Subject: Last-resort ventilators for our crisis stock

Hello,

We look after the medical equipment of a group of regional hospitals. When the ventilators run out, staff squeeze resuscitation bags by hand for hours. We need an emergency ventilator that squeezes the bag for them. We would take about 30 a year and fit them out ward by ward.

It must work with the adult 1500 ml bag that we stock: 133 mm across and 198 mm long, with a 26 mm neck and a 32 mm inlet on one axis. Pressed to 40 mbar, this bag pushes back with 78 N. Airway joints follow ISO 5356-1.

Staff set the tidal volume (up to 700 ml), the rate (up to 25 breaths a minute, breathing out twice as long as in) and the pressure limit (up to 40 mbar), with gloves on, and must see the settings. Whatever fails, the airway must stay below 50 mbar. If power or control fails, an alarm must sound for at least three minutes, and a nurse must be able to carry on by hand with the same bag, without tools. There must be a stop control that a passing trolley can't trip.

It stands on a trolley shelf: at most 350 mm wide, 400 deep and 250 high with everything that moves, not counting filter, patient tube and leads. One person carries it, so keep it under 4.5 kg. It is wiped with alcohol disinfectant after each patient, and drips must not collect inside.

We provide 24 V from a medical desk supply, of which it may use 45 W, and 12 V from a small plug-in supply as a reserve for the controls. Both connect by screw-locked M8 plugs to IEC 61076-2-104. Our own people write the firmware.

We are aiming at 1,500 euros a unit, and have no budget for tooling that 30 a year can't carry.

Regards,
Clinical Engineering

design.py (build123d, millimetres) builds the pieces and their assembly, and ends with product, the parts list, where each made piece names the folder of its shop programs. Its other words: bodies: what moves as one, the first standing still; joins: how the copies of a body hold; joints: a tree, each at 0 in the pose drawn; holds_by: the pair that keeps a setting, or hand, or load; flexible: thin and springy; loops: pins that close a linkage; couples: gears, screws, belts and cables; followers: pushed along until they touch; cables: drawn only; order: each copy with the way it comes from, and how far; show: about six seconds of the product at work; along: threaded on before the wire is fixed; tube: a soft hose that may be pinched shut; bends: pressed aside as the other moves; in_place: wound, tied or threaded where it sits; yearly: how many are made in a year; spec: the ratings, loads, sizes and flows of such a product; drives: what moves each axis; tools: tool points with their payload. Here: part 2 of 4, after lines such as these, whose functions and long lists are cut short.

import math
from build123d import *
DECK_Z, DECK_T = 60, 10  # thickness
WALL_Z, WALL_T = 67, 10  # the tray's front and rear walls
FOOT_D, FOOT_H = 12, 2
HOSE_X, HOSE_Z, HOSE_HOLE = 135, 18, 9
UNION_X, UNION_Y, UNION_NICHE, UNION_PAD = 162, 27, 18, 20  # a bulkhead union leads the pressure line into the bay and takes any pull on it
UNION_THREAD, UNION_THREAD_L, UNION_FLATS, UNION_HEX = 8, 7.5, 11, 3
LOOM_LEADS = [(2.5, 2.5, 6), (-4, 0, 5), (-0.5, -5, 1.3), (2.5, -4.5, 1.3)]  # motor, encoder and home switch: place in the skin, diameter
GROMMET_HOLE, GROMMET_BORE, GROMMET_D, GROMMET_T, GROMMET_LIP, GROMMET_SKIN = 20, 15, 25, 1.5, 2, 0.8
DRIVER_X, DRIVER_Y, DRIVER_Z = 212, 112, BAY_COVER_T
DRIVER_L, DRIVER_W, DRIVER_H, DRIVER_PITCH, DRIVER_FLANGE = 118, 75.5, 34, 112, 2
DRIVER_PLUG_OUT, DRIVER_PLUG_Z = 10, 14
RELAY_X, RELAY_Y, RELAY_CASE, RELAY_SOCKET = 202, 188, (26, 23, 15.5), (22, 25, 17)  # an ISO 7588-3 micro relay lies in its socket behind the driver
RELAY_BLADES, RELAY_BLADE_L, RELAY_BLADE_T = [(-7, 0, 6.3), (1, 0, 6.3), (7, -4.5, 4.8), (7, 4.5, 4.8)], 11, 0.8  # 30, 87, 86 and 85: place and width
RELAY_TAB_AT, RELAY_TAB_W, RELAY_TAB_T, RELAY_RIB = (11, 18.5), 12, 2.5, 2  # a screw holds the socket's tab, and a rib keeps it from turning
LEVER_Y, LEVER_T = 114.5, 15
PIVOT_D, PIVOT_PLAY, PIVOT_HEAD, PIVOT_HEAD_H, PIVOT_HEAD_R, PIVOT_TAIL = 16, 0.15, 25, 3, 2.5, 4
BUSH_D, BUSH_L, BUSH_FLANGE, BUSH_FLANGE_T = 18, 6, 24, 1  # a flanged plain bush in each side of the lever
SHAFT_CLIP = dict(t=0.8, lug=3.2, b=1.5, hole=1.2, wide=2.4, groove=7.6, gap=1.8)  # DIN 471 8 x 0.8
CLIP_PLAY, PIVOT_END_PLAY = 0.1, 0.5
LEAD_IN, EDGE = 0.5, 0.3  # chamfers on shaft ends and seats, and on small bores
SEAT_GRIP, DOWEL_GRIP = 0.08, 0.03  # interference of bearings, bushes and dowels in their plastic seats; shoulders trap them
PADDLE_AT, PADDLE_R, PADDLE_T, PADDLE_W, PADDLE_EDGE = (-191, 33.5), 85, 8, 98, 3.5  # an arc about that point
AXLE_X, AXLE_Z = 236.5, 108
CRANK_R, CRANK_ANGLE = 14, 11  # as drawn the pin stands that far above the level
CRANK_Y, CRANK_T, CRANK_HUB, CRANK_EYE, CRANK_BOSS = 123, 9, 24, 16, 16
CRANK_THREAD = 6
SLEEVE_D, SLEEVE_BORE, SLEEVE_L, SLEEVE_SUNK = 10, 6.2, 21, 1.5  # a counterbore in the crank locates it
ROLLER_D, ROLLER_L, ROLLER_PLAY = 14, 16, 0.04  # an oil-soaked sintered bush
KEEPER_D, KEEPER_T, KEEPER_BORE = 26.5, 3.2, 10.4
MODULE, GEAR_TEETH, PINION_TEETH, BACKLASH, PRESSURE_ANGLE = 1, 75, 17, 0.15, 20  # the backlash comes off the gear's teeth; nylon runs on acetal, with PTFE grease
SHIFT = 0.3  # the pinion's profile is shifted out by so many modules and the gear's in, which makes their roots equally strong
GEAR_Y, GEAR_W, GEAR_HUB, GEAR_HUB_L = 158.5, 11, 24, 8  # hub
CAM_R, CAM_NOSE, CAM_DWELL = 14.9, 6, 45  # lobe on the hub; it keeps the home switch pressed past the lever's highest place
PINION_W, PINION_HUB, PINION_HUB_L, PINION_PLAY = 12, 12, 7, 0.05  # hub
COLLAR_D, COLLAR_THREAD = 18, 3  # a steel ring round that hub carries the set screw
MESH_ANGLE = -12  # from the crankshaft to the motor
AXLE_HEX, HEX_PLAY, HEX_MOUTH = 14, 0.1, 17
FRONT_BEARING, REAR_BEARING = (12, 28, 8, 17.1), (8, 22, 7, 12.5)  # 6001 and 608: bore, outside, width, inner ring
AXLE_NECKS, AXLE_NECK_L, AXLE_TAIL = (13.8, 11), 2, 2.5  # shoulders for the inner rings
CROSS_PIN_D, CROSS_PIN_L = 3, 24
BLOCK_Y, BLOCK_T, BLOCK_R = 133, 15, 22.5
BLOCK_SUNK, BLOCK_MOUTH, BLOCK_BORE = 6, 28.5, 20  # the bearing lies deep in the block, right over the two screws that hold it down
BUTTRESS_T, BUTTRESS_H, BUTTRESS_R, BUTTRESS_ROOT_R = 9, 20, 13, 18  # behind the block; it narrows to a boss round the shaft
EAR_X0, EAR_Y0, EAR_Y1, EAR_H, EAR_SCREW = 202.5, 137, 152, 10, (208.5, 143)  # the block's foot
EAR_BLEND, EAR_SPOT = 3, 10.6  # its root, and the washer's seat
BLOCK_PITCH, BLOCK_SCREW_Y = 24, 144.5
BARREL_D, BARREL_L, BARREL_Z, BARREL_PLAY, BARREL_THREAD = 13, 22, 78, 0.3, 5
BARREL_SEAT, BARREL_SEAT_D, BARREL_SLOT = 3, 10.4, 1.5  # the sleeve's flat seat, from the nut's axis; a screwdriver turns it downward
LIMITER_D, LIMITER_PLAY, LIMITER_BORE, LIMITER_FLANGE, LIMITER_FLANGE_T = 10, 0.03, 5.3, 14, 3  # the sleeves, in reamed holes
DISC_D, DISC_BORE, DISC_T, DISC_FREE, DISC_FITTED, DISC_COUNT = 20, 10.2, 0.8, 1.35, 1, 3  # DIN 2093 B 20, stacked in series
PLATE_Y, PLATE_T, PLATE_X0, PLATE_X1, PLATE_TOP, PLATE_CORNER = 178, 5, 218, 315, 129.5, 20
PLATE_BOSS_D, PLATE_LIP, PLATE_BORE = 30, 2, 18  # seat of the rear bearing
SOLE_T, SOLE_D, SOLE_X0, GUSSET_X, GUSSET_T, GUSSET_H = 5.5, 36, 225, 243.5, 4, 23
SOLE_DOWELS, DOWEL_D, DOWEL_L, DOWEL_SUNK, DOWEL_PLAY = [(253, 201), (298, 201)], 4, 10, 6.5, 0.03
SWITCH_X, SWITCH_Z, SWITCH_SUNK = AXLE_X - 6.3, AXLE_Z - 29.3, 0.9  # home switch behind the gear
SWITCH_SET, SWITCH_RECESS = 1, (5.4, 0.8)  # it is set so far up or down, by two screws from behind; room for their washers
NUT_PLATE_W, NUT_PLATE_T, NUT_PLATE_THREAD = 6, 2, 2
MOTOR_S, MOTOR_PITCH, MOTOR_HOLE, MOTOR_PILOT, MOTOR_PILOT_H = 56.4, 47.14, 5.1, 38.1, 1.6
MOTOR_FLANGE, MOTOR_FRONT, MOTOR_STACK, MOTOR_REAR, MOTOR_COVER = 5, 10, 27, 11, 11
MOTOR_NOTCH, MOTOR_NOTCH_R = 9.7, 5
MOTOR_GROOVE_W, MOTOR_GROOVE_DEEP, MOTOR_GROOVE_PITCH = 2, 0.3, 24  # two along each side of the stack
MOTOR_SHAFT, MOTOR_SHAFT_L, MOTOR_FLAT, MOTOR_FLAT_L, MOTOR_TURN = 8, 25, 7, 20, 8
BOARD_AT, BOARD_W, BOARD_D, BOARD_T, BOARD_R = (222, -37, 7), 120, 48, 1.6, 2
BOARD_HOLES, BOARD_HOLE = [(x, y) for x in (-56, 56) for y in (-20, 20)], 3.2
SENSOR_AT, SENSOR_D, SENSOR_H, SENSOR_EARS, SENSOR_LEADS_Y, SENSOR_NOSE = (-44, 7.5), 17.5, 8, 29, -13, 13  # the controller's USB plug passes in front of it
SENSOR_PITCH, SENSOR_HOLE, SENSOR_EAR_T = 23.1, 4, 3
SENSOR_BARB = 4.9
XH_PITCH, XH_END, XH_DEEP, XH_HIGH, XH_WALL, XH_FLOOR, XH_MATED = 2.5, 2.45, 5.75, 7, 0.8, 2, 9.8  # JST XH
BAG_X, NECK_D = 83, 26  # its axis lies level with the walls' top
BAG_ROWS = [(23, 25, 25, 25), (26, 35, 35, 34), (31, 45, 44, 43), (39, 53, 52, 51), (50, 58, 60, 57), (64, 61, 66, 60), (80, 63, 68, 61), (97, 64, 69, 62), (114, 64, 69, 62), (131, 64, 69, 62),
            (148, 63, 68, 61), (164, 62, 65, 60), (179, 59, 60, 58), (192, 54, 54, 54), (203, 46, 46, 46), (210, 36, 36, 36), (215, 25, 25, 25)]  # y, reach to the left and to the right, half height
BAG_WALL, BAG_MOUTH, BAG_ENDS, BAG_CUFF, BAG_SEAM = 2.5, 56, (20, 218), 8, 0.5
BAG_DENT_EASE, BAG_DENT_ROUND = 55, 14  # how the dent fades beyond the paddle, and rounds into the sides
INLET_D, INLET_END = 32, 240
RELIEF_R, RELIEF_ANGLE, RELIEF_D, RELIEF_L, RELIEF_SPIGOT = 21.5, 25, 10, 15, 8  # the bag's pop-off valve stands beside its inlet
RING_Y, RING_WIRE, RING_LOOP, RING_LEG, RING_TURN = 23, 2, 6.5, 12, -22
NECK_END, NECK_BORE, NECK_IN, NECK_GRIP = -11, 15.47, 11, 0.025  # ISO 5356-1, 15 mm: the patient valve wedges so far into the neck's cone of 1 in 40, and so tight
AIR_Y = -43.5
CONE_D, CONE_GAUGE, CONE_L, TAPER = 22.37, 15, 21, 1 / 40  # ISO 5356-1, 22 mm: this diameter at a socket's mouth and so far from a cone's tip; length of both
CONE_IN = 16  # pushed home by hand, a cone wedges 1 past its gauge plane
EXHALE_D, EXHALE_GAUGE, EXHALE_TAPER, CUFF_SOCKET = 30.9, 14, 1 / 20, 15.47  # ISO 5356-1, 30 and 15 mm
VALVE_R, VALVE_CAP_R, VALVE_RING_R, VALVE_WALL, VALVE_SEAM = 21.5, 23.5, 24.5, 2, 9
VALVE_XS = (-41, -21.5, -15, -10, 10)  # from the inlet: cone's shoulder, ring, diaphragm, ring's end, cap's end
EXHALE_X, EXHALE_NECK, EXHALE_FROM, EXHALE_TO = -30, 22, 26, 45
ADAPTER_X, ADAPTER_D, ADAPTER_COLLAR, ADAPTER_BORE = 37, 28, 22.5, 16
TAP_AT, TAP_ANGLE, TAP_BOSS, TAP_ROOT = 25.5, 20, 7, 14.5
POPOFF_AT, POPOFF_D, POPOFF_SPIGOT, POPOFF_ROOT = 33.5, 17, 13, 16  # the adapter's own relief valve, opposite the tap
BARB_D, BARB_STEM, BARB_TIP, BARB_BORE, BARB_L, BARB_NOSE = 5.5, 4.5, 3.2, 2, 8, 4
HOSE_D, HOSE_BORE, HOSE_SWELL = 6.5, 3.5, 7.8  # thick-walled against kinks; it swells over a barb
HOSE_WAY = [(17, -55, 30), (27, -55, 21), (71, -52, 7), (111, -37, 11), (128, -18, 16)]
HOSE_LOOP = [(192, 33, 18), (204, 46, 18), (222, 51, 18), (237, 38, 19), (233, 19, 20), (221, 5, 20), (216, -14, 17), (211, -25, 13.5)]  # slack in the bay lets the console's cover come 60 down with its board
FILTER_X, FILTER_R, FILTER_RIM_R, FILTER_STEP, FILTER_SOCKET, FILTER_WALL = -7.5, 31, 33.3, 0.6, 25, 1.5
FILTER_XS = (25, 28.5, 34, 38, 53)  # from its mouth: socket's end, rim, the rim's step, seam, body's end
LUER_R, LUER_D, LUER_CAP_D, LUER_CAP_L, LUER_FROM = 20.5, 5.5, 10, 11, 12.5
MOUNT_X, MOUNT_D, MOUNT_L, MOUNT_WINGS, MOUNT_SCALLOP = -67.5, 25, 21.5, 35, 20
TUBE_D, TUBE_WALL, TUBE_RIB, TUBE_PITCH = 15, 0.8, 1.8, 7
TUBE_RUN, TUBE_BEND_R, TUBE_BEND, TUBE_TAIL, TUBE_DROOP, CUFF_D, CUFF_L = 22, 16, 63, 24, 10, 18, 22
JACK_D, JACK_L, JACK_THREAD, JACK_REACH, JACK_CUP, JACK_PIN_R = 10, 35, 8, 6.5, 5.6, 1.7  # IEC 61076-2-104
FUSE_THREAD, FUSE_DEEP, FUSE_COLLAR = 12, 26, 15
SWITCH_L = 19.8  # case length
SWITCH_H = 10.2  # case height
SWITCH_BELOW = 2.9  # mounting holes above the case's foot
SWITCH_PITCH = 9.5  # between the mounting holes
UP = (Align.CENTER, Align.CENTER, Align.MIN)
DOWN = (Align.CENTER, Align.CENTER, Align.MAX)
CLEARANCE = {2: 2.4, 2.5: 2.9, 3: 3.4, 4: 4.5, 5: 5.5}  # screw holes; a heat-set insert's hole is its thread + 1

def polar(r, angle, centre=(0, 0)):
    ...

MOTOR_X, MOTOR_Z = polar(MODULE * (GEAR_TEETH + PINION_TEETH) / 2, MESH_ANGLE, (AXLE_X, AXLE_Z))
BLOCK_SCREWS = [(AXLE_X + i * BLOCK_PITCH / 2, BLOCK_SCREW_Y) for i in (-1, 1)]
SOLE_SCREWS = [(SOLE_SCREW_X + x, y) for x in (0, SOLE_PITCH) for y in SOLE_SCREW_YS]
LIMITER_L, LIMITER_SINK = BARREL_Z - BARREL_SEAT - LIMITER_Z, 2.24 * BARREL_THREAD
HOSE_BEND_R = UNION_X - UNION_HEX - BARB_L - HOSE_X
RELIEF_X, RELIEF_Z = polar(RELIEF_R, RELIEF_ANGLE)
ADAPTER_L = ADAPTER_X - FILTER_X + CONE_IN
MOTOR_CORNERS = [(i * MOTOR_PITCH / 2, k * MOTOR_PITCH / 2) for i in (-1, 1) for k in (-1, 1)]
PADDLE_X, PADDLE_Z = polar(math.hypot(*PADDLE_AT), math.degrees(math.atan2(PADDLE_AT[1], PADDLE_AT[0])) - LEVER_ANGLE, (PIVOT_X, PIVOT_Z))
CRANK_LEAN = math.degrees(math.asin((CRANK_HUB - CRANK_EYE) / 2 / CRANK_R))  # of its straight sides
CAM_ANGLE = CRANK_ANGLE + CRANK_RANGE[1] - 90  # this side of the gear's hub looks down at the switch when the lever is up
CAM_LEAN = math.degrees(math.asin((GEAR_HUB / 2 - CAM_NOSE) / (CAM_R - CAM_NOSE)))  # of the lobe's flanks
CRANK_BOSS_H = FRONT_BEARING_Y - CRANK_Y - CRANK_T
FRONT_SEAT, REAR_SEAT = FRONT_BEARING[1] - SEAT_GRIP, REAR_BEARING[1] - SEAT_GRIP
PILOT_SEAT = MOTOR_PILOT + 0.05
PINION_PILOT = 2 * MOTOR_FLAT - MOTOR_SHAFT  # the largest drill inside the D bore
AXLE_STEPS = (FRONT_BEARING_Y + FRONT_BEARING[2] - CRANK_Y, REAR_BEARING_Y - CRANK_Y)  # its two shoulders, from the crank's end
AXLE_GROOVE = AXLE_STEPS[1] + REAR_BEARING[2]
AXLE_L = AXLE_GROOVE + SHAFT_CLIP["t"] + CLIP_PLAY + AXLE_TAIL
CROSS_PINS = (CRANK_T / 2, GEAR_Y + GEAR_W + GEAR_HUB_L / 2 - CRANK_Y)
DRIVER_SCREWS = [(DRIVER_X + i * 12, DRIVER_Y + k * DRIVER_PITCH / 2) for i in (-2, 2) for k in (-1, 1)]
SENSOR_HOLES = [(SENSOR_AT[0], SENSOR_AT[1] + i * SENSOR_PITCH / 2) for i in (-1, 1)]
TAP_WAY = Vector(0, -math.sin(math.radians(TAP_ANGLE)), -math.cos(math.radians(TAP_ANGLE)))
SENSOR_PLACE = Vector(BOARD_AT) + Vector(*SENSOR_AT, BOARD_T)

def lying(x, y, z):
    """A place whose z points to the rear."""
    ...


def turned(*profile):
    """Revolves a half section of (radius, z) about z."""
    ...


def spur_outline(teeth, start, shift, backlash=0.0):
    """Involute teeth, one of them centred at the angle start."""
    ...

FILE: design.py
def make_gear():  # its front face lies on z = 0
    with BuildPart() as gear:
        extrude(spur_outline(GEAR_TEETH, MESH_ANGLE + CRANK_ANGLE + 180 / GEAR_TEETH, -SHIFT, BACKLASH), amount=GEAR_W, dir=(0, 0, -1))
        with BuildSketch(Plane.XY.offset(-GEAR_W)):
            with BuildLine():
                ramp, last = 90 - CAM_LEAN, CAM_ANGLE + CAM_DWELL
                rise = CenterArc(polar(CAM_R - CAM_NOSE, CAM_ANGLE), CAM_NOSE, CAM_ANGLE - ramp, ramp)
                CenterArc((0, 0), CAM_R, CAM_ANGLE, CAM_DWELL)
                fall = CenterArc(polar(CAM_R - CAM_NOSE, last), CAM_NOSE, last, ramp)
                hub = CenterArc((0, 0), GEAR_HUB / 2, last + ramp, 360 - CAM_DWELL - 2 * ramp)
                Line(hub @ 1, rise @ 0)
                Line(fall @ 1, hub @ 0)
            make_face()
        extrude(amount=-GEAR_HUB_L)
        CounterSinkHole(AXLE_HEX / 2, HEX_MOUTH / 2, counter_sink_angle=90)
        with BuildSketch():
            RegularPolygon((AXLE_HEX + HEX_PLAY) / 2, 6, major_radius=False)
        extrude(amount=-GEAR_W - GEAR_HUB_L, mode=Mode.SUBTRACT)
        with Locations((0, 0, -GEAR_W - GEAR_HUB_L / 2)):
            Cylinder(CROSS_PIN_D / 2, 2 * CAM_R, rotation=(90, 0, 0), mode=Mode.SUBTRACT)
    return gear.part


def make_pinion():  # its front face lies on z = 0, the shaft's flat at +y
    length = PINION_W + PINION_HUB_L
    with BuildPart() as pinion:
        extrude(spur_outline(PINION_TEETH, 180 + MESH_ANGLE - MOTOR_TURN, SHIFT), amount=PINION_W, dir=(0, 0, -1))
        with Locations((0, 0, -PINION_W)):
            Cylinder((PINION_HUB - PINION_PLAY) / 2, PINION_HUB_L, align=DOWN)
        with Locations(Location((0, 0, -length), (180, 0, 0))):
            CounterSinkHole(PINION_PILOT / 2, MOTOR_SHAFT / 2 + EDGE, counter_sink_angle=90)
        with BuildSketch():
            Circle((MOTOR_SHAFT + PINION_PLAY) / 2)
            with Locations((0, MOTOR_FLAT + (PINION_PLAY - MOTOR_SHAFT) / 2)):
                Rectangle(MOTOR_SHAFT, 2, align=(Align.CENTER, Align.MIN), mode=Mode.SUBTRACT)
        extrude(amount=-length, mode=Mode.SUBTRACT)
        with Locations(Location((0, 0, PINION_HUB_L / 2 - length), (-90, 0, 0))):  # the set screw passes to the flat
            Cylinder(COLLAR_THREAD / 2 + 0.1, PINION_HUB, align=UP, mode=Mode.SUBTRACT)
    return pinion.part


def make_pinion_collar():  # it stands on z = 0, the set screw at +y
    with BuildPart() as collar:
        add(make_ring(PINION_HUB, COLLAR_D, PINION_HUB_L, EDGE))
        with Locations(Location((0, 0, PINION_HUB_L / 2), (-90, 0, 0))):
            Cylinder(COLLAR_THREAD / 2, COLLAR_D, align=UP, mode=Mode.SUBTRACT)
    return collar.part


def make_crankshaft():  # the crank's end lies on z = 0, and both bearing seats are ground to k5
    front, rear, groove = FRONT_BEARING[0] / 2, REAR_BEARING[0] / 2, SHAFT_CLIP["groove"] / 2
    groove_end = AXLE_GROOVE + SHAFT_CLIP["t"] + CLIP_PLAY
    a, b = AXLE_STEPS
    with BuildPart() as shaft:
        turned((0, 0), (0, -AXLE_L), (rear - LEAD_IN, -AXLE_L), (rear, LEAD_IN - AXLE_L), (rear, -groove_end), (groove, -groove_end), (groove, -AXLE_GROOVE), (rear, -AXLE_GROOVE), (rear, -b), (AXLE_NECKS[1] / 2, -b), (AXLE_NECKS[1] / 2, AXLE_NECK_L - b),
               (AXLE_HEX, AXLE_NECK_L - b), (AXLE_HEX, -a - AXLE_NECK_L), (AXLE_NECKS[0] / 2, -a - AXLE_NECK_L), (AXLE_NECKS[0] / 2, -a), (front, -a), (front, -LEAD_IN), (front - LEAD_IN, 0))
        with BuildSketch():
            RegularPolygon(AXLE_HEX / 2, 6, major_radius=False)
        extrude(amount=-AXLE_L, mode=Mode.INTERSECT)
        with Locations(*[(0, 0, -z) for z in CROSS_PINS]):
            Cylinder(CROSS_PIN_D / 2, 2 * AXLE_HEX, rotation=(90, 0, 0), mode=Mode.SUBTRACT)
    return shaft.part


def make_crank():  # its front face lies on z = 0, the pin at -x
    with BuildPart() as crank:
        with BuildSketch():
            with BuildLine():
                hub = CenterArc((0, 0), CRANK_HUB / 2, -90 - CRANK_LEAN, 180 + 2 * CRANK_LEAN)
                eye = CenterArc((-CRANK_R, 0), CRANK_EYE / 2, 90 + CRANK_LEAN, 180 - 2 * CRANK_LEAN)
                Line(hub @ 1, eye @ 0)
                Line(eye @ 1, hub @ 0)
            make_face()
        extrude(amount=-CRANK_T)
        with Locations((0, 0, -CRANK_T)):  # bears on the inner ring
            Cylinder(CRANK_BOSS / 2, CRANK_BOSS_H, align=DOWN)
        Hole(FRONT_BEARING[0] / 2)
        chamfer(crank.edges().filter_by(GeomType.CIRCLE).filter_by(lambda e: abs(e.radius - FRONT_BEARING[0] / 2) < 1e-3), EDGE)
        with Locations((-CRANK_R, 0)):
            CounterBoreHole(CRANK_THREAD / 2, SLEEVE_D / 2, SLEEVE_SUNK)
        with Locations((0, 0, -CROSS_PINS[0])):
            Cylinder(CROSS_PIN_D / 2, 2 * CRANK_HUB, rotation=(90, 0, 0), mode=Mode.SUBTRACT)
    return crank.part


def make_ring(bore, outside, length, edge=0.0):
    """A sleeve or washer that stands on z = 0."""
    with BuildPart() as ring:
        Cylinder(outside / 2, length, align=UP)
        Hole(bore / 2)
        if edge:
            chamfer(ring.edges().filter_by(GeomType.CIRCLE), edge)
    return ring.part


def make_sleeve():  # clamped to the crank by the screw; the roller turns on it
    return make_ring(SLEEVE_BORE, SLEEVE_D - ROLLER_PLAY, SLEEVE_L, EDGE)


def make_roller():
    return make_ring(SLEEVE_D, ROLLER_D, ROLLER_L, EDGE)


def make_keeper():
    return make_ring(KEEPER_BORE, KEEPER_D, KEEPER_T, EDGE)


def make_pivot_bush():  # its flange stands on z = 0
    bore, seat, end = PIVOT_D / 2, (BUSH_D + SEAT_GRIP) / 2, BUSH_FLANGE_T - BUSH_L
    with BuildPart() as bush:
        turned((bore, end), (seat - EDGE, end), (seat, end + LEAD_IN), (seat, 0), (BUSH_FLANGE / 2, 0), (BUSH_FLANGE / 2, BUSH_FLANGE_T), (bore + LEAD_IN, BUSH_FLANGE_T), (bore, BUSH_FLANGE_T - LEAD_IN))
    return bush.part


def make_bearing_block():  # about the crankshaft; its front face lies on z = 0
    foot, lobe = DECK_Z - AXLE_Z, BLOCK_R - BLOCK_PITCH / 2
    deck = Plane((-AXLE_X, foot, BLOCK_Y), (1, 0, 0), (0, 1, 0))  # sketches on it are in the base's x and y
    with BuildPart() as block:
        with BuildSketch() as head:  # it reaches down round the barrel nuts
            Circle(BLOCK_R)
            Rectangle(2 * BLOCK_R, AXLE_Z - BARREL_Z + lobe, align=(Align.CENTER, Align.MAX))
            fillet(head.vertices().group_by(Axis.Y)[0], lobe)
        extrude(amount=-BLOCK_T)
        with BuildSketch(deck):  # pedestal
            with Locations((AXLE_X, EAR_Y0)):
                Rectangle(2 * BLOCK_R, BLOCK_Y + BLOCK_T - EAR_Y0, align=(Align.CENTER, Align.MIN))
        extrude(amount=-foot)
        with BuildSketch(Plane.XY.offset(-BLOCK_T)):  # buttress
            Polygon((0, foot), (BLOCK_R, foot), (BLOCK_R, foot + BUTTRESS_H), (BUTTRESS_R, -BUTTRESS_R / 2), (0, 0), align=None)
            mirror(about=Plane.YZ)
        extrude(amount=BUTTRESS_T, dir=(0, 0, -1))
        with Locations((0, 0, -BLOCK_T)):
            Cone(BUTTRESS_R, BUTTRESS_ROOT_R, BUTTRESS_T, align=DOWN)
        with BuildSketch(deck):  # foot
            with Locations((EAR_X0, EAR_Y0)):
                Rectangle(AXLE_X - EAR_X0, EAR_Y1 - EAR_Y0, align=Align.MIN)
        extrude(amount=EAR_H)
        fillet(block.edges().filter_by(Axis.Z).sort_by_distance((-BLOCK_R, foot + EAR_H, -BLOCK_T))[0], EAR_BLEND)
        with Locations(deck.offset(EAR_H + EAR_BLEND)):
            with Locations(EAR_SCREW):
                CounterBoreHole(CLEARANCE[5] / 2, EAR_SPOT / 2, EAR_BLEND, EAR_H + EAR_BLEND)
        Hole(BLOCK_BORE / 2)
        Hole(BLOCK_MOUTH / 2, BLOCK_SUNK)
        with Locations((0, 0, -BLOCK_SUNK)):  # the bearing's seat
            CounterSinkHole(FRONT_SEAT / 2, BLOCK_MOUTH / 2, FRONT_BEARING[2], 60)
        with Locations(*[(x - AXLE_X, BARREL_Z + BARREL_PLAY / 2 - AXLE_Z) for x, _ in BLOCK_SCREWS]):  # the barrel nuts stop on these holes' floors
            Hole((BARREL_D + BARREL_PLAY) / 2, BLOCK_SCREW_Y + BARREL_L / 2 - BLOCK_Y)
        with Locations(*[Location((x - AXLE_X, foot, BLOCK_Y - y), (90, 0, 0)) for x, y in BLOCK_SCREWS]):
            CounterSinkHole(LIMITER_D / 2, LIMITER_D / 2 + EDGE, BARREL_Z - DECK_Z, 90)
    return block.part


def make_limiter():  # its flange stands on z = 0, and takes the head of an ISO 10642 screw
    shank = (LIMITER_D - LIMITER_PLAY) / 2
    with BuildPart() as limiter:
        turned((0, -LIMITER_L), (shank - EDGE, -LIMITER_L), (shank, EDGE - LIMITER_L), (shank, 0), (LIMITER_FLANGE / 2, 0), (LIMITER_FLANGE / 2, LIMITER_FLANGE_T), (0, LIMITER_FLANGE_T))
        with Locations((0, 0, LIMITER_FLANGE_T)):
            CounterSinkHole(LIMITER_BORE / 2, LIMITER_SINK / 2, counter_sink_angle=90)
    return limiter.part


def make_barrel_nut():  # it lies along x, its seat upward and its slot at +x
    with BuildPart() as nut:
        Cylinder(BARREL_D / 2, BARREL_L, rotation=(0, 90, 0))
        with Locations((0, 0, BARREL_D / 2)):
            CounterBoreHole(BARREL_THREAD / 2, BARREL_SEAT_D / 2, BARREL_D / 2 - BARREL_SEAT)
        with Locations((BARREL_L / 2, 0, 0)):
            Box(BARREL_SLOT, BARREL_SLOT, BARREL_D, align=(Align.MAX, Align.CENTER, Align.CENTER), mode=Mode.SUBTRACT)
    return nut.part


def make_motor_plate():  # about the crankshaft; its front face lies on z = 0
    foot, seat = DECK_Z - AXLE_Z, PLATE_LIP + REAR_BEARING[2]
    motor, switch = (MOTOR_X - AXLE_X, MOTOR_Z - AXLE_Z), (SWITCH_X - AXLE_X, SWITCH_Z - AXLE_Z)
    on_sole = lambda places: [(x - AXLE_X, foot + SOLE_T / 2, PLATE_Y - y) for x, y in places]
    with BuildPart() as plate:
        with BuildSketch() as outline:
            with Locations((PLATE_X0 - AXLE_X, foot)):
                Rectangle(PLATE_X1 - PLATE_X0, PLATE_TOP - DECK_Z, align=Align.MIN)
            fillet(outline.vertices().group_by(Axis.X)[0].sort_by(Axis.Y)[-1], PLATE_CORNER)
        extrude(amount=-PLATE_T)
        with Locations((SOLE_X0 - AXLE_X, foot, -PLATE_T)):  # the sole under the motor
            Box(PLATE_X1 - SOLE_X0, SOLE_T, SOLE_D, align=(Align.MIN, Align.MIN, Align.MAX))
        with BuildSketch(*[Plane((x - AXLE_X, foot + SOLE_T, -PLATE_T), (0, 1, 0), (1, 0, 0)) for x in (GUSSET_X, PLATE_X1 - GUSSET_T)]):
            Polygon((0, 0), (0, -SOLE_D), (GUSSET_H, 0), align=None)
        extrude(amount=GUSSET_T)
        Cylinder(PLATE_BOSS_D / 2, seat, align=DOWN)
        with Locations(Location((0, 0, -seat), (180, 0, 0))):
            CounterBoreHole(PLATE_BORE / 2, REAR_SEAT / 2, REAR_BEARING[2], seat)
        chamfer(plate.edges().filter_by(GeomType.CIRCLE).filter_by(lambda e: abs(e.radius - REAR_SEAT / 2) < 1e-3).sort_by(Axis.Z)[0], LEAD_IN)
        with Locations(motor):  # NEMA 23 pilot and screws
            Hole(PILOT_SEAT / 2, PLATE_T)
            with Locations(*MOTOR_CORNERS):
                Hole(CLEARANCE[5] / 2, PLATE_T)
        with Locations((switch[0] + SWITCH_L / 2 + 0.4, switch[1] + SWITCH_H / 2 - SWITCH_BELOW)):  # the home switch slides in from the left
            Box(2 * SWITCH_L, SWITCH_H + 2 * SWITCH_SET + 0.4, SWITCH_SUNK, align=(Align.MAX, Align.CENTER, Align.MAX), mode=Mode.SUBTRACT)
        for width, depth in ((CLEARANCE[NUT_PLATE_THREAD], PLATE_T), SWITCH_RECESS):
            with BuildSketch(Plane.XY.offset(-PLATE_T)):
                with Locations(switch):
                    with GridLocations(SWITCH_PITCH, 0, 2, 1):
                        SlotCenterToCenter(2 * SWITCH_SET, width, rotation=90)
            extrude(amount=depth, mode=Mode.SUBTRACT)
        with Locations(*on_sole(SOLE_SCREWS)):
            Cylinder(2.5, SOLE_T, rotation=(90, 0, 0), mode=Mode.SUBTRACT)
        with Locations(*[Location((x - AXLE_X, foot, PLATE_Y - y), (90, 0, 0)) for x, y in SOLE_DOWELS]):
            CounterSinkHole((DOWEL_D + DOWEL_PLAY) / 2, DOWEL_D / 2 + LEAD_IN, SOLE_T, 90)
    return plate.part


def make_nut_plate():  # it lies on the home switch and takes both screws
    with BuildPart() as plate:
        with BuildSketch():
            SlotCenterToCenter(SWITCH_PITCH, NUT_PLATE_W)
        extrude(amount=NUT_PLATE_T)
        with GridLocations(SWITCH_PITCH, 0, 2, 1):
            Hole(NUT_PLATE_THREAD / 2)
    return plate.part


def make_board():
    with BuildPart() as board:
        with BuildSketch():
            RectangleRounded(BOARD_W, BOARD_D, BOARD_R)
            with Locations(*BOARD_HOLES, *SENSOR_HOLES):
                Circle(BOARD_HOLE / 2, mode=Mode.SUBTRACT)
        extrude(amount=BOARD_T)
    return board.part


# ================================================================ Airway, each piece along z toward the patient

cone = lambda z: (CONE_D + (z - CONE_GAUGE) * TAPER) / 2  # radius of a 22 mm cone, that far from its tip
cone_socket = lambda z: cone(CONE_GAUGE - z)  # and of its socket, that far from the mouth


def make_barb(crest):  # it stands on z = 0, with a sharp back
    with BuildPart() as barb:
        turned((0, 0), (BARB_STEM / 2, 0), (BARB_STEM / 2, BARB_L - BARB_NOSE), (crest / 2, BARB_L - BARB_NOSE), (BARB_TIP / 2, BARB_L), (0, BARB_L))
    return barb.part


def make_adapter():  # the valve's side lies on z = 0, the tap points to +x
    with BuildPart() as seat:  # for the relief valve; it is rooted in the adapter's wall
        Cylinder(POPOFF_D / 2, POPOFF_ROOT, rotation=(0, -90, 0), align=UP)
        Cylinder(ADAPTER_BORE / 2 + 1.5, 2 * POPOFF_D, mode=Mode.SUBTRACT)
    with BuildPart() as adapter:
        turned((cone_socket(0) + LEAD_IN, 0), (ADAPTER_D / 2 - LEAD_IN, 0), (ADAPTER_D / 2, LEAD_IN), (ADAPTER_D / 2, ADAPTER_COLLAR), (cone(ADAPTER_L - ADAPTER_COLLAR), ADAPTER_COLLAR), (cone(LEAD_IN), ADAPTER_L - LEAD_IN),
               (cone(0) - LEAD_IN, ADAPTER_L), (ADAPTER_BORE / 2, ADAPTER_L), (ADAPTER_BORE / 2, CONE_L), (cone_socket(CONE_L), CONE_L), (cone_socket(LEAD_IN), LEAD_IN))
        with Locations(Location((0, 0, TAP_AT), (0, 90, 0))):  # pressure tap
            with Locations((0, 0, TAP_ROOT)):
                Cylinder(TAP_BOSS / 2, TAP_ROOT - ADAPTER_BORE / 2 - 1, align=DOWN)
                add(make_barb(BARB_D))
            Cylinder(BARB_BORE / 2, TAP_ROOT + BARB_L, align=UP, mode=Mode.SUBTRACT)
        with Locations((0, 0, POPOFF_AT)):
            add(seat.part)
            Cylinder((POPOFF_SPIGOT - SEAT_GRIP) / 2, POPOFF_ROOT, rotation=(0, -90, 0), align=UP, mode=Mode.SUBTRACT)
    return adapter.part


def make_hose_end(crest):  # as it lies stretched over a barb
    back = BARB_L - BARB_NOSE
    with BuildPart() as end:
        turned((BARB_STEM / 2 - 0.05, 0), (HOSE_SWELL / 2, 0), (HOSE_SWELL / 2, BARB_L - 1.5), (HOSE_D / 2, BARB_L), (HOSE_BORE / 2, BARB_L), (crest / 2 - 0.1, back))
    return end.part


def hose_along(way, *crests):
    """A hose from the tip of one barb to the tip of another, and on over both."""
    with BuildPart() as hose:
        with BuildSketch(Plane(way @ 0, z_dir=way % 0)):
            Circle(HOSE_D / 2)
            Circle(HOSE_BORE / 2, mode=Mode.SUBTRACT)
        sweep(path=way, is_frenet=True)
        for tip, toward, crest in zip((way @ 0, way @ 1), (way % 0, -(way % 1)), crests):
            with Locations(Plane(tip - toward * BARB_L, z_dir=toward)):
                add(make_hose_end(crest))
    return hose.part


def make_hose():  # about the base's corner; from the adapter's tap to the union
    tap = Vector(ADAPTER_X - TAP_AT, AIR_Y, WALL_Z) + TAP_WAY * (TAP_ROOT + BARB_L)
    with BuildLine() as way:
        outside = Spline(tap, *HOSE_WAY, (HOSE_X, UNION_Y - HOSE_BEND_R, HOSE_Z), tangents=(TAP_WAY, (0, 1, 0)), tangent_scalars=(1, 1))
        TangentArc(outside @ 1, (HOSE_X + HOSE_BEND_R, UNION_Y, HOSE_Z), tangent=(0, 1, 0))
    return hose_along(way.wire(), BARB_D, BARB_D)

def make_sensor_hose():  # about the base's corner, from the union to the sensor
    port = SENSOR_PLACE + Vector(SENSOR_NOSE + BARB_L, 0, SENSOR_H / 2)
    with BuildLine() as way:
        Spline((UNION_X + UNION_THREAD_L + BARB_L, UNION_Y, HOSE_Z), *HOSE_LOOP, port, tangents=((1, 0, 0), (-1, 0, 0)), tangent_scalars=(1, 1))
    return hose_along(way.wire(), BARB_D, SENSOR_BARB)


def make_union():  # its hexagon seats on z = 0
    with BuildPart() as union:
        with BuildSketch():
            RegularPolygon(UNION_FLATS / 2, 6, major_radius=False)
        extrude(amount=UNION_HEX)
        Cylinder(UNION_THREAD / 2, UNION_THREAD_L, align=DOWN)
        with Locations((0, 0, UNION_HEX), Location((0, 0, -UNION_THREAD_L), (180, 0, 0))):
            add(make_barb(BARB_D))
        Hole(BARB_BORE / 2)
    return union.part


def bag_points(y, left, right, half_h, inset):
    """The bag's outline across y, every ten degrees from the bottom, dented from above by the paddle."""
    beyond = max(abs(y - LEVER_Y) - PADDLE_W / 2 + PADDLE_EDGE, 0)
    dent = Vector(PADDLE_X - BAG_X, PADDLE_Z - WALL_Z)
    dent_r = PADDLE_R + PADDLE_T / 2 + inset - beyond**2 / BAG_DENT_EASE
    points = []
    for k in range(36):
        way = Vector(*polar(1, 10 * k - 90))
        r = 1 / math.hypot(way.X / ((left if way.X < 0 else right) - inset), way.Y / (half_h - inset))
        along = way.dot(dent)
        meets = along**2 - dent.length**2 + dent_r**2
        if dent_r > 0 and along > 0 and meets > 0:
            pressed = along - math.sqrt(meets)
            r = min(r, pressed) - max(BAG_DENT_ROUND - abs(r - pressed), 0) ** 2 / (4 * BAG_DENT_ROUND)
        points.append(Vector(r * way.X, y, r * way.Y))
    return points


def bag_section(*row):
    return Face(Wire([Edge.make_spline(bag_points(*row), periodic=True, parameters=list(range(37)))]))


def make_bag():  # about its axis at the base's front; this one lies along y
    with BuildPart() as room:
        inner = [(y + BAG_WALL * (LEVER_Y - y) ** 5 / (LEVER_Y - BAG_ROWS[0][0]) ** 5, *sizes) for y, *sizes in BAG_ROWS]
        loft([bag_section(*row, BAG_WALL) for row in inner])
    with BuildPart() as bag:
        loft([bag_section(*row, 0) for row in BAG_ROWS])
        for side in (9, 27):  # the mould's parting line
            with BuildLine():
                seam = Spline(*[bag_points(*row, 0)[side] for row in BAG_ROWS[1:-1]])
            with BuildSketch(Plane(seam @ 0, (0, 0, 1), seam % 0)):
                Rectangle(BAG_SEAM, 3 * BAG_SEAM)
            sweep(path=seam)
        cuffs = [lying(0, BAG_ENDS[0] + BAG_CUFF / 2, 0), lying(0, BAG_ENDS[1] - BAG_CUFF / 2, 0)]
        with Locations(*cuffs):
            Cylinder(BAG_MOUTH / 2 + BAG_WALL, BAG_CUFF)
        add(room.part, mode=Mode.SUBTRACT)
        with Locations(*cuffs):
            Cylinder(BAG_MOUTH / 2, BAG_CUFF + 4, mode=Mode.SUBTRACT)
    return bag.part


def make_bag_neck():  # z is the base's y
    mouth, y = BAG_MOUTH / 2, BAG_ENDS[0]
    with BuildPart() as neck:
        turned((NECK_BORE / 2, NECK_END), (NECK_D / 2, NECK_END), (NECK_D / 2, WALL_T + 0.5), (mouth - 4, WALL_T + 2), (mouth - 1, y - 4), (mouth + 3, y - 3), (mouth + 3, y), (mouth, y), (mouth, y + BAG_CUFF), (mouth - 2, y + BAG_CUFF),
               (mouth - 2, y - 1), (mouth - 5, WALL_T + 4.5), ((NECK_BORE - (WALL_T + 3 - NECK_END) * TAPER) / 2, WALL_T + 3))
    return neck.part


def make_bag_ring():  # spring wire with two finger loops
    r = BAG_MOUTH / 2 + BAG_WALL + RING_WIRE / 2
    with BuildPart() as ring:
        with BuildLine() as wire:
            hoop = CenterArc((0, 0), r, 180, -166)
            bend = JernArc(hoop @ 1, hoop % 1, 4, 98)
            leg = Line(bend @ 1, bend @ 1 + (bend % 1) * RING_LEG)
            JernArc(leg @ 1, leg % 1, RING_LOOP, 305)
            mirror(about=Plane.XZ)
        with BuildSketch(Plane(wire.wire() @ 0, z_dir=wire.wire() % 0)):
            Circle(RING_WIRE / 2)
        sweep(path=wire.wire())
    return ring.part


def make_inlet_valve():  # z is the base's y
    mouth, y = BAG_MOUTH / 2, BAG_ENDS[1]
    with BuildPart() as inlet:
        turned((1.5, y - 2), (mouth - 2, y - 2), (mouth - 2, y - BAG_CUFF), (mouth, y - BAG_CUFF), (mouth, y), (mouth + 3, y), (mouth + 3, y + 3), (INLET_D / 2, y + 5), (INLET_D / 2, INLET_END), (INLET_D / 2 - 2, INLET_END), (INLET_D / 2 - 2, y), (1.5, y))
        with PolarLocations(8.5, 6):
            Hole(3.5, INLET_END)
        with Locations((RELIEF_X, -RELIEF_Z, y + 5)):
            CounterBoreHole(RELIEF_SPIGOT / 2, RELIEF_D / 2, 2)
    return inlet.part


def make_relief_valve(d=RELIEF_D, spigot=RELIEF_SPIGOT):  # it seats on z = 0 and is drawn shut, without its spring
    with BuildPart() as valve:
        Cylinder(d / 2, RELIEF_L, align=UP)
        fillet(valve.edges().group_by(Axis.Z)[-1], 1)
        Cylinder(spigot / 2, 5, align=DOWN)
        Cylinder(spigot / 2 - 0.7, 5, align=DOWN, mode=Mode.SUBTRACT)
        with Locations((0, 0, 5)):  # vents behind the poppet
            Box(d, 0.3 * d, 6, mode=Mode.SUBTRACT)
            Box(0.3 * d, d, 6, mode=Mode.SUBTRACT)
    return valve.part


def make_inlet_flap():  # its rim bends away from the ports as the bag refills
    y = BAG_ENDS[1]
    with BuildPart() as flap:
        turned((0, y - 2.8), (INLET_D / 2 - 1, y - 2.8), (INLET_D / 2 - 1, y - 2), (1.5, y - 2), (1.5, y), (2.5, y), (0, y + 4))
    return flap.part


def make_valve_body():  # the inlet crosses the axis at z = 0; the patient breathes out toward +x
    shoulder, ring, seat, ring_end, _ = (-x for x in VALVE_XS)
    tip, inside = BAG_X - ADAPTER_X + CONE_IN, VALVE_R - VALVE_WALL
    exhale = lambda z: (EXHALE_D + (z - EXHALE_GAUGE) * EXHALE_TAPER) / 2
    port = Location((0, 0, -EXHALE_X), (0, 90, 0))
    with BuildPart() as body:
        with BuildSketch(Plane.XZ) as half:
            Polygon((0, ring_end), (VALVE_RING_R, ring_end), (VALVE_RING_R, ring), (VALVE_R, ring), (VALVE_R, shoulder), (cone(tip - shoulder), shoulder), (cone(0), tip), (0, tip), align=None)
            fillet(half.vertices().sort_by_distance((VALVE_R, shoulder, 0))[0], 7)
            with Locations(*[(VALVE_RING_R, ring_end + z) for z in (3.5, 5.5, 7.5)]):  # grip rings
                Circle(0.6, mode=Mode.SUBTRACT)
        revolve(axis=Axis.Z)
        with Locations(port):
            Cylinder(EXHALE_NECK / 2 - 0.2, EXHALE_FROM, align=UP)
            with Locations((0, 0, EXHALE_FROM)):
                Cone(exhale(EXHALE_TO - EXHALE_FROM), exhale(0), EXHALE_TO - EXHALE_FROM, align=UP)
        with BuildSketch(Plane.XZ) as hollow:  # the way to the patient, and the room round its seat
            Polygon((0, ring_end), (VALVE_CAP_R - 1, ring_end), (VALVE_CAP_R - 1, seat + 0.5), (inside, seat + 0.5), (inside, shoulder - VALVE_WALL), (9.5, shoulder - VALVE_WALL), (9.5, seat + 0.5), (7.5, seat + 0.5), (7.5, tip), (0, tip), align=None)
            fillet(hollow.vertices().sort_by_distance((inside, shoulder - VALVE_WALL, 0))[0], 5)
        revolve(axis=Axis.Z, mode=Mode.SUBTRACT)
        with Locations(port):
            with Locations((0, 0, EXHALE_TO)):
                CounterBoreHole(EXHALE_NECK / 2 - 2.5, exhale(0) - 1.7, EXHALE_TO - EXHALE_FROM - 2, EXHALE_TO - 11)
    return body.part


def make_valve_cap():  # the inlet points to -x
    _, _, seat, ring_end, end = (-x for x in VALVE_XS)
    reach, tip = NECK_END + NECK_IN - AIR_Y, NECK_BORE + NECK_GRIP - NECK_IN * TAPER
    with BuildPart() as cap:
        turned((0, end), (VALVE_CAP_R, end), (VALVE_CAP_R + 0.8, end + 0.8), (VALVE_CAP_R + 0.8, end + 3), (VALVE_CAP_R, end + 3), (VALVE_CAP_R, ring_end), (VALVE_CAP_R - 1, ring_end), (VALVE_CAP_R - 1, seat - 0.5), (0, seat - 0.5))
        with Locations((0, 0, VALVE_SEAM)):
            Torus(VALVE_CAP_R, 0.3, mode=Mode.SUBTRACT)
        Cone((tip + reach * TAPER) / 2, tip / 2, reach, rotation=(0, -90, 0), align=UP)
        with Locations((0, 0, end + VALVE_WALL)):
            Cylinder(VALVE_CAP_R - 3, seat - end, align=UP, mode=Mode.SUBTRACT)
        Cylinder(tip / 2 - 1.7, reach, rotation=(0, -90, 0), align=UP, mode=Mode.SUBTRACT)
    return cap.part


def make_valve_lip():  # while the paddle presses, it closes the seat and its bill stands open
    seat = -VALVE_XS[2]
    with BuildPart() as lip:
        turned((6.4, seat - 0.5), (VALVE_CAP_R - 1, seat - 0.5), (VALVE_CAP_R - 1, seat + 0.5), (7, seat + 0.5), (5.6, seat + 15), (5, seat + 15))
    return lip.part


def make_filter_housing():  # its mouth lies on z = 0, the sampling port at +x
    socket, rim, step, seam, end = FILTER_XS
    tip, inside, band = FILTER_X - MOUNT_X + CONE_IN, FILTER_R - FILTER_WALL, FILTER_RIM_R - FILTER_STEP
    root = tip - CONE_L
    with BuildPart() as housing:
        with BuildSketch(Plane.XZ) as half:
            Polygon((cone_socket(0), 0), (FILTER_SOCKET / 2, 0), (FILTER_SOCKET / 2, socket), (FILTER_RIM_R, rim), (FILTER_RIM_R, step), (band, step), (band, seam), (FILTER_R, seam), (FILTER_R, end), (cone(CONE_L), root), (cone(0), tip),
                    (7.5, tip), (7.5, root - FILTER_WALL), (inside, end - FILTER_WALL), (inside, rim + FILTER_WALL), (cone_socket(socket + FILTER_WALL), socket + FILTER_WALL), align=None)
            for corner in ((FILTER_SOCKET / 2, socket), (FILTER_RIM_R, rim), (FILTER_R, end)):
                fillet(half.vertices().sort_by_distance((*corner, 0))[0], 2)
        revolve(axis=Axis.Z)
        with Locations((LUER_R, 0, LUER_FROM + 3)):
            Cylinder(LUER_D / 2, rim - LUER_FROM - 4, align=UP)
            Cylinder(LUER_D / 2 - 1, rim - LUER_FROM, align=UP, mode=Mode.SUBTRACT)
    return housing.part


def make_filter_pack():  # pleated medium; the air passes between the pleats
    *_, seam, end = FILTER_XS
    with BuildPart() as pack:
        with BuildSketch(Plane.XY.offset(seam - 3)):
            with GridLocations(3, 0, 19, 1):
                Rectangle(1.5, 2 * FILTER_R)
            Circle(FILTER_R - FILTER_WALL - 1.2, mode=Mode.INTERSECT)
        pleats = extrude(amount=end - seam, mode=Mode.PRIVATE)
        with Locations((0, 0, seam - 3)):
            Cylinder(FILTER_R - FILTER_WALL, end - seam, align=UP)
        add(pleats, mode=Mode.SUBTRACT)
    return pack.part


def make_luer_cap():
    with BuildPart() as cap:
        Cylinder(LUER_CAP_D / 2, LUER_CAP_L, align=UP)
        fillet(cap.edges().group_by(Axis.Z)[0], 1)
        with Locations((0, 0, 3)):
            Cylinder(LUER_D / 2, LUER_CAP_L, align=UP, mode=Mode.SUBTRACT)
    return cap.part


def make_tube_connector():  # its mouth lies on z = 0
    r, tube = MOUNT_D / 2, TUBE_D / 2
    with BuildPart() as connector:
        turned((cone_socket(0), 0), (r + 0.6, 0), (r + 0.6, 1), (r, 1), (r, MOUNT_L), (tube + 1.5, MOUNT_L + 1), (tube + 1.5, MOUNT_L + 4), (tube, MOUNT_L + 4), (tube, MOUNT_L + 1), (tube - TUBE_WALL, MOUNT_L + 1),
               (tube - TUBE_WALL, CONE_L), (cone_socket(CONE_L), CONE_L))
        with BuildSketch(Plane.XY.offset(MOUNT_L)) as wings:  # four lobes for the fingers
            Circle(MOUNT_WINGS / 2)
            with PolarLocations(r + 0.5 + MOUNT_SCALLOP, 4, 45):
                Circle(MOUNT_SCALLOP, mode=Mode.SUBTRACT)
            fillet(wings.vertices().filter_by(lambda v: abs(v.Y) > 1), 3)
            Circle(tube + 0.5, mode=Mode.SUBTRACT)
        extrude(amount=3)
    return connector.part


def tube_way():
    """The spiral tube's centre line, from the connector; it bends toward -x."""
    with BuildLine(Plane.XZ) as way:
        run = Line((0, MOUNT_L + 1), (0, MOUNT_L + 1 + TUBE_RUN))
        bend = CenterArc((-TUBE_BEND_R, MOUNT_L + 1 + TUBE_RUN), TUBE_BEND_R, 0, TUBE_BEND)
        PolarLine(bend @ 1, TUBE_TAIL, 90 + TUBE_BEND)
    return way.wire()


def make_spiral_tube():
    way = tube_way()
    with BuildPart() as tube:
        with BuildSketch(Plane(way @ 0, z_dir=way % 0)):
            Circle(TUBE_D / 2)
            Circle(TUBE_D / 2 - TUBE_WALL, mode=Mode.SUBTRACT)
        sweep(path=way)
    return tube.part


def make_tube_spiral():
    way, points = tube_way(), []
    for k in range(int((way.length - 10) / TUBE_PITCH * 12)):
        u = (5 + k * TUBE_PITCH / 12) / way.length
        out, side = polar((TUBE_D + TUBE_RIB) / 2, 30 * k)
        points.append(way @ u + Vector(0, 1, 0).cross(way % u) * out + Vector(0, side, 0))
    with BuildPart() as spiral:
        with BuildLine():
            helix = Spline(*points)
        with BuildSketch(Plane(helix @ 0, z_dir=helix % 0)):
            Circle(TUBE_RIB / 2)
        sweep(path=helix, is_frenet=True)
    return spiral.part


def make_tube_cuff():  # takes the 15 mm cone of a tracheal tube; the spiral tube ends on z = 0
    with BuildPart() as cuff:
        turned((TUBE_D / 2, -3), (CUFF_D / 2 + 1.5, -3), (CUFF_D / 2 + 1.5, -1), (CUFF_D / 2, -1), (CUFF_D / 2, CUFF_L), (CUFF_SOCKET / 2, CUFF_L), ((CUFF_SOCKET - CUFF_L * TAPER) / 2, 0), (TUBE_D / 2, 0))
        with BuildSketch(Plane.XY.offset(-3)):  # eyes for a tether
            with PolarLocations(CUFF_D / 2 + 1.5, 2):
                Circle(5)
                Circle(4, mode=Mode.SUBTRACT)
            Circle(CUFF_D / 2, mode=Mode.SUBTRACT)
        extrude(amount=2)
    return cuff.part


# ================================================================ Bought units


def motor_length(top, length):
    """A length of the motor's body, with its corners cut away for the screws."""
    with BuildPart() as body:
        with BuildSketch(Plane.XY.offset(-top)) as outline:
            Rectangle(MOTOR_S, MOTOR_S)
            with GridLocations(MOTOR_S, MOTOR_S, 2, 2):
                RectangleRounded(2 * MOTOR_NOTCH, 2 * MOTOR_NOTCH, MOTOR_NOTCH_R, mode=Mode.SUBTRACT)
            fillet(outline.vertices().filter_by(lambda v: max(abs(v.X), abs(v.Y)) > MOTOR_S / 2 - 0.01), 1.5)
        extrude(amount=-length)
    return body.part


def make_motor_front():  # the flange's face lies on z = 0
    with BuildPart() as front:
        with BuildSketch():
            RectangleRounded(MOTOR_S, MOTOR_S, 4)
            with Locations(*MOTOR_CORNERS):
                Circle(MOTOR_HOLE / 2, mode=Mode.SUBTRACT)
        extrude(amount=-MOTOR_FLANGE)
        add(motor_length(MOTOR_FLANGE, MOTOR_FRONT - MOTOR_FLANGE))
        Cylinder(MOTOR_PILOT / 2, MOTOR_PILOT_H, align=UP)
        Hole(MOTOR_SHAFT / 2 + 0.05)
    return front.part


def make_motor_stator():
    with BuildPart() as stator:
        add(motor_length(MOTOR_FRONT, MOTOR_STACK))
        with BuildSketch(Plane.XY.offset(-MOTOR_FRONT)):
            with PolarLocations(MOTOR_S / 2, 4):
                with GridLocations(0, MOTOR_GROOVE_PITCH, 1, 2):
                    Rectangle(2 * MOTOR_GROOVE_DEEP, MOTOR_GROOVE_W)
        extrude(amount=-MOTOR_STACK, mode=Mode.SUBTRACT)
    return stator.part


def make_motor_rear():  # rear cap and the encoder's cover, with the seam between them
    seam = MOTOR_FRONT + MOTOR_STACK + MOTOR_REAR
    with BuildPart() as rear:
        add(motor_length(seam - MOTOR_REAR, MOTOR_REAR - 0.3))
        add(motor_length(seam + 0.3, MOTOR_COVER - 0.3))
        with Locations((0, 0, -seam)):
            Cylinder(MOTOR_S / 2 - 2, 1)
    return rear.part


def make_motor_outlet():
    with BuildPart() as outlet:
        with BuildSketch():
            SlotOverall(20, 10)
        extrude(amount=5)
        fillet(outlet.edges().group_by(Axis.Z)[-1], 1.5)
    return outlet.part


def make_motor_shaft():
    with BuildPart() as shaft:
        with Locations((0, 0, -MOTOR_FRONT + 0.1)):
            Cylinder(MOTOR_SHAFT / 2, MOTOR_SHAFT_L + MOTOR_FRONT - 0.1, align=UP)
        chamfer(shaft.edges().group_by(Axis.Z)[-1], 0.5)
        with Locations((0, MOTOR_FLAT - MOTOR_SHAFT / 2, MOTOR_SHAFT_L)):
            Box(MOTOR_SHAFT, 2, MOTOR_FLAT_L, align=(Align.CENTER, Align.MIN, Align.MAX), mode=Mode.SUBTRACT)
        with Locations((0, 0, MOTOR_SHAFT_L)):
            Cone(0, 1, 1.5, align=DOWN, mode=Mode.SUBTRACT)
    return shaft.part


def make_driver():  # it lies flat, with its terminals at +x
    with BuildPart() as driver:
        Box(DRIVER_W, DRIVER_L, DRIVER_FLANGE, align=UP)
        Box(DRIVER_W, DRIVER_L - 14, DRIVER_H, align=UP)
        with Locations((0, 0, DRIVER_FLANGE + 4)):  # cooling ribs
            with GridLocations(5, 0, 14, 1):
                Box(3, DRIVER_L, 6, mode=Mode.SUBTRACT)
        with Locations(*[(x - DRIVER_X, y - DRIVER_Y, DRIVER_FLANGE) for x, y in DRIVER_SCREWS]):
            Hole(CLEARANCE[3] / 2, DRIVER_FLANGE)
    return driver.part


def make_driver_plug(length):  # keyed screw-terminal plug of six ways; the wires enter from +x
    with BuildPart() as plug:
        Box(DRIVER_PLUG_OUT, length, 11, align=(Align.MIN, Align.CENTER, Align.CENTER))
        with Locations((DRIVER_PLUG_OUT / 2, 0, 5.5)):
            with GridLocations(0, length / 6.3, 1, 6):
                Hole(1.3, 2)
    return plug.part


def relay_blades():
    with BuildSketch(Plane.YZ) as blades:
        for y, z, width in RELAY_BLADES:
            with Locations((y, z)):
                Rectangle(width, RELAY_BLADE_T)
    return blades.sketch


def make_relay():  # its blades point to +x
    with BuildPart() as relay:
        Box(*RELAY_CASE, align=(Align.MAX, Align.CENTER, Align.CENTER))
        fillet(relay.edges().filter_by(Axis.X), 1)
        extrude(relay_blades(), amount=RELAY_BLADE_L)
    return relay.part


def make_relay_socket():  # the relay seats on x = 0, and the wires enter from +x
    underside = Plane.XY.offset(-RELAY_SOCKET[2] / 2)
    with BuildPart() as holder:
        Box(*RELAY_SOCKET, align=(Align.MIN, Align.CENTER, Align.CENTER))
        with BuildSketch(underside):
            with Locations(RELAY_TAB_AT):
                Circle(RELAY_TAB_W / 2)
                Rectangle(RELAY_TAB_W, RELAY_TAB_AT[1], align=(Align.CENTER, Align.MAX))
                Circle(CLEARANCE[4] / 2, mode=Mode.SUBTRACT)
        extrude(amount=RELAY_TAB_T)
        extrude(relay_blades(), amount=RELAY_BLADE_L + 1, mode=Mode.SUBTRACT)
    return holder.part


def make_sensor():  # it lies on the board, its port toward +y
    with BuildPart() as sensor:
        Cylinder(SENSOR_D / 2, SENSOR_H, align=UP)
        with BuildSketch():
            SlotOverall(SENSOR_EARS, 7)
            with GridLocations(SENSOR_PITCH, 0, 2, 1):
                Circle(SENSOR_HOLE / 2, mode=Mode.SUBTRACT)
        extrude(amount=SENSOR_EAR_T)
        with Locations(lying(0, 0, SENSOR_H / 2)):
            Cylinder(SENSOR_BARB / 2 + 0.6, SENSOR_NOSE, align=UP)
            with Locations((0, 0, SENSOR_NOSE)):
                add(make_barb(SENSOR_BARB))
                Cylinder(BARB_BORE / 2, BARB_L, align=UP, mode=Mode.SUBTRACT)
        with GridLocations(2.54, 0, 6, 1):  # six leads, bent down to the board
            with Locations((0, SENSOR_LEADS_Y, 0)):
                Box(0.8, 0.4, 2, align=UP)
            with Locations((0, SENSOR_LEADS_Y, 1.8)):
                Box(0.8, -SENSOR_LEADS_Y - 4, 0.4, align=(Align.CENTER, Align.MIN, Align.CENTER))
    return sensor.part


def make_socket(ways):  # JST XH header, with two slots that key the plug
    length = (ways - 1) * XH_PITCH + 2 * XH_END
    with BuildPart() as header:
        Box(length, XH_DEEP, XH_HIGH, align=UP)
        with Locations((0, 0, XH_FLOOR)):
            Box(length - 2 * XH_WALL, XH_DEEP - 2 * XH_WALL, XH_HIGH, align=UP, mode=Mode.SUBTRACT)
            with GridLocations((ways - 1) * XH_PITCH, 0, 2, 1):
                Box(1.2, XH_DEEP, XH_HIGH, align=(Align.CENTER, Align.MIN, Align.MIN), mode=Mode.SUBTRACT)
    return header.part


def make_crimp_plug(ways):  # as it sits in its header
    length = (ways - 1) * XH_PITCH + 2 * XH_END
    with BuildPart() as plug:
        with Locations((0, 0, XH_FLOOR)):
            Box(length - 2 * XH_WALL, XH_DEEP - 2 * XH_WALL, XH_MATED - XH_FLOOR, align=UP)
            with GridLocations((ways - 1) * XH_PITCH, 0, 2, 1):
                Box(0.9, XH_DEEP / 2, XH_MATED - XH_FLOOR, align=(Align.CENTER, Align.MIN, Align.MIN))
        with Locations((0, 0, XH_MATED)):
            Box(length, XH_DEEP - 2 * XH_WALL, 1, align=DOWN)
            with GridLocations(XH_PITCH, 0, ways, 1):
                Box(1.9, 2.4, 2, align=DOWN, mode=Mode.SUBTRACT)
    return plug.part


def make_fuse_holder():  # the collar seats on z = 0
    with BuildPart() as holder:
        turned((0, -FUSE_DEEP), (5, -FUSE_DEEP), (5, -10), (FUSE_THREAD / 2, -10), (FUSE_THREAD / 2, 0), (FUSE_COLLAR / 2, 0), (FUSE_COLLAR / 2, 3), (6, 3), (6, 10), (0, 10))
        with Locations((0, 0, 10)):
            Box(8, 1.2, 3, mode=Mode.SUBTRACT)
        with Locations((-3, 0, -FUSE_DEEP), (3, 0, -FUSE_DEEP)):
            Box(0.5, 2.8, 6, align=DOWN)
    return holder.part


def make_gland(thread, flats, height, cable):  # the hexagon seats on z = 0
    with BuildPart() as gland:
        with BuildSketch():
            RegularPolygon(flats / 2, 6, major_radius=False)
        extrude(amount=3.5)
        Cylinder(thread / 2, 8, align=DOWN)
        turned((0, 3.5), (0.4 * flats, 3.5), (0.4 * flats, 5.5), (0.55 * flats, 5.5), (0.55 * flats, height - 6), (0.4 * flats, height), (0, height))
        Hole(cable / 2)
    return gland.part


def make_jack(pins):  # moulded onto a lead, which enters at z = 0; its coupling screw is drawn in one with it
    shoulder = JACK_L - JACK_REACH
    with BuildPart() as jack:
        turned((0, 0), (0.46 * JACK_D, 0), (JACK_D / 2, JACK_L / 3), (JACK_D / 2, shoulder), (JACK_THREAD / 2, shoulder), (JACK_THREAD / 2, JACK_L), (JACK_CUP / 2, JACK_L), (JACK_CUP / 2, shoulder), (0, shoulder))
        with Locations((0, 0, shoulder)):
            with PolarLocations(JACK_D / 2, 16):
                Box(0.7, 0.7, 5, align=DOWN, mode=Mode.SUBTRACT)
            with PolarLocations(JACK_PIN_R, pins):
                Cylinder(0.5, JACK_REACH - 1.5, align=UP)
    return jack.part


def make_grommet():  # the deck's top lies on z = 0. Its skin is pierced smaller than the leads, and drawn stretched round them
    rim, groove, bore, t, lip = GROMMET_D / 2, GROMMET_HOLE / 2, GROMMET_BORE / 2, GROMMET_T, GROMMET_LIP
    with BuildPart() as grommet:
        turned((bore, -t - lip), (rim, -t - lip), (rim, -t), (groove, -t), (groove, 0), (rim, 0), (rim, lip), (0, lip), (0, lip - GROMMET_SKIN), (bore, lip - GROMMET_SKIN))
        fillet(grommet.edges().filter_by(GeomType.CIRCLE).group_by(SortBy.RADIUS)[-1], 0.4 * lip)
        for x, y, d in LOOM_LEADS:
            with Locations((x, y)):
                Hole(d / 2)
    return grommet.part


# ================================================================ Standard parts


def make_cap_screw(d, length):  # ISO 4762
    head, key = {2: (3.8, 1.5), 2.5: (4.5, 2), 3: (5.5, 2.5), 4: (7, 3), 5: (8.5, 4), 6: (10, 5)}[d]
    with BuildPart() as screw:
        turned((0, -length), (0.38 * d, -length), (d / 2, 0.12 * d - length), (d / 2, 0), (head / 2, 0), (head / 2, 0.9 * d), (head / 2 - 0.1 * d, d), (0, d))
        with BuildSketch(Plane.XY.offset(d)):
            RegularPolygon(key / 2, 6, major_radius=False)
        extrude(amount=-0.55 * d, mode=Mode.SUBTRACT)
    return screw.part


def make_countersunk_screw(d, length):  # ISO 10642
    with BuildPart() as screw:
        turned((0, -length), (0.4 * d, -length), (d / 2, 0.1 * d - length), (d / 2, -0.62 * d), (1.12 * d, 0), (0, 0))
        with BuildSketch():
            RegularPolygon(d / 3, 6, major_radius=False)
        extrude(amount=-0.44 * d, mode=Mode.SUBTRACT)
    return screw.part


def make_set_screw(d=3, length=6):  # ISO 4026
    with BuildPart() as screw:
        turned((0, -length), (0.38 * d, -length), (d / 2, 0.12 * d - length), (d / 2, 0), (0, 0))
        with BuildSketch():
            RegularPolygon(d / 4, 6, major_radius=False)
        extrude(amount=-0.39 * length, mode=Mode.SUBTRACT)
    return screw.part


def make_nut(d, flats, height, flange=0.0):  # ISO 4032, or DIN 6923 with a flange, whose teeth are left off
    with BuildPart() as nut:
        with BuildSketch():
            RegularPolygon(flats / 2, 6, major_radius=False)
        extrude(amount=height)
        Cone(0.475 * flats + 1.732 * height, 0.475 * flats, height, align=UP, mode=Mode.INTERSECT)
        if flange:
            turned((0, 0), (flange / 2, 0), (flange / 2, 1), (flats / 2 - 0.1, 1.8), (0, 1.8))
        Hole(d / 2)
    return nut.part


def make_insert(d, length):  # brass, heat-set; its knurls are left off
    with BuildPart() as insert:
        Cylinder(d / 2 + 0.5, length, align=DOWN)
        Hole(d / 2)
    return insert.part


def make_dowel():  # ISO 2338
    with BuildPart() as dowel:
        Cylinder(DOWEL_D / 2, DOWEL_L, align=UP)
        chamfer(dowel.edges().filter_by(GeomType.CIRCLE), 0.4)
    return dowel.part


def make_spring_pin():  # ISO 8752
    with BuildPart() as pin:
        Cylinder(CROSS_PIN_D / 2, CROSS_PIN_L, align=DOWN)
        chamfer(pin.edges().filter_by(GeomType.CIRCLE), 0.3)
        Hole(CROSS_PIN_D / 2 - 0.6)
        Box(0.36, CROSS_PIN_D, CROSS_PIN_L, align=(Align.CENTER, Align.MAX, Align.MAX), mode=Mode.SUBTRACT)
    return pin.part


def make_spring_washer():  # DIN 127 B, M4, pressed flat
    with BuildPart() as washer:
        add(make_ring(4.1, 7.6, 0.9))
        Box(0.5, 7.6, 0.9, align=(Align.CENTER, Align.MIN, Align.MIN), mode=Mode.SUBTRACT)
    return washer.part


def make_disc_spring():  # DIN 2093, pressed to its fitted height; its rim stands on z = 0
    with BuildPart() as disc:
        turned((DISC_D / 2, 0), (DISC_D / 2, DISC_T), (DISC_BORE / 2, DISC_FITTED), (DISC_BORE / 2, DISC_FITTED - DISC_T))
    return disc.part


def make_circlip(t, lug, b, hole, wide, groove, gap):  # DIN 471
    inner, across_gap = groove / 2, (gap + wide) / 2
    with BuildPart() as clip:
        with BuildSketch():
            with Locations((0, 0.2 * b)):
                Circle(inner + 0.8 * b)
            with Locations((-across_gap, -0.6 * inner), (across_gap, -0.6 * inner)):
                Rectangle(wide, inner + lug, align=(Align.CENTER, Align.MAX))
            Circle(inner + lug, mode=Mode.INTERSECT)
            Circle(inner, mode=Mode.SUBTRACT)
            Rectangle(gap, inner + 2 * lug, align=(Align.CENTER, Align.MAX), mode=Mode.SUBTRACT)
            down = math.sqrt((inner + lug - hole) ** 2 - across_gap**2)
            with Locations((-across_gap, -down), (across_gap, -down)):
                Circle(hole / 2, mode=Mode.SUBTRACT)
        extrude(amount=t)
    return clip.part


def make_inner_ring(bore, outside, width, ring):
    return make_ring(bore, ring, width, EDGE)


def make_outer_ring(bore, outside, width, ring):  # with its balls and seals
    with BuildPart() as outer:
        land = outside / 2 - (outside - bore) / 7
        turned((ring / 2 + 0.05, 0.3), (land, 0.3), (land, 0), (outside / 2, 0), (outside / 2, width), (land, width), (land, width - 0.3), (ring / 2 + 0.05, width - 0.3))
    return outer.part


def make_foot():
    with BuildPart() as foot:
        Cone(0.42 * FOOT_D, FOOT_D / 2, FOOT_H, align=DOWN)
    return foot.part
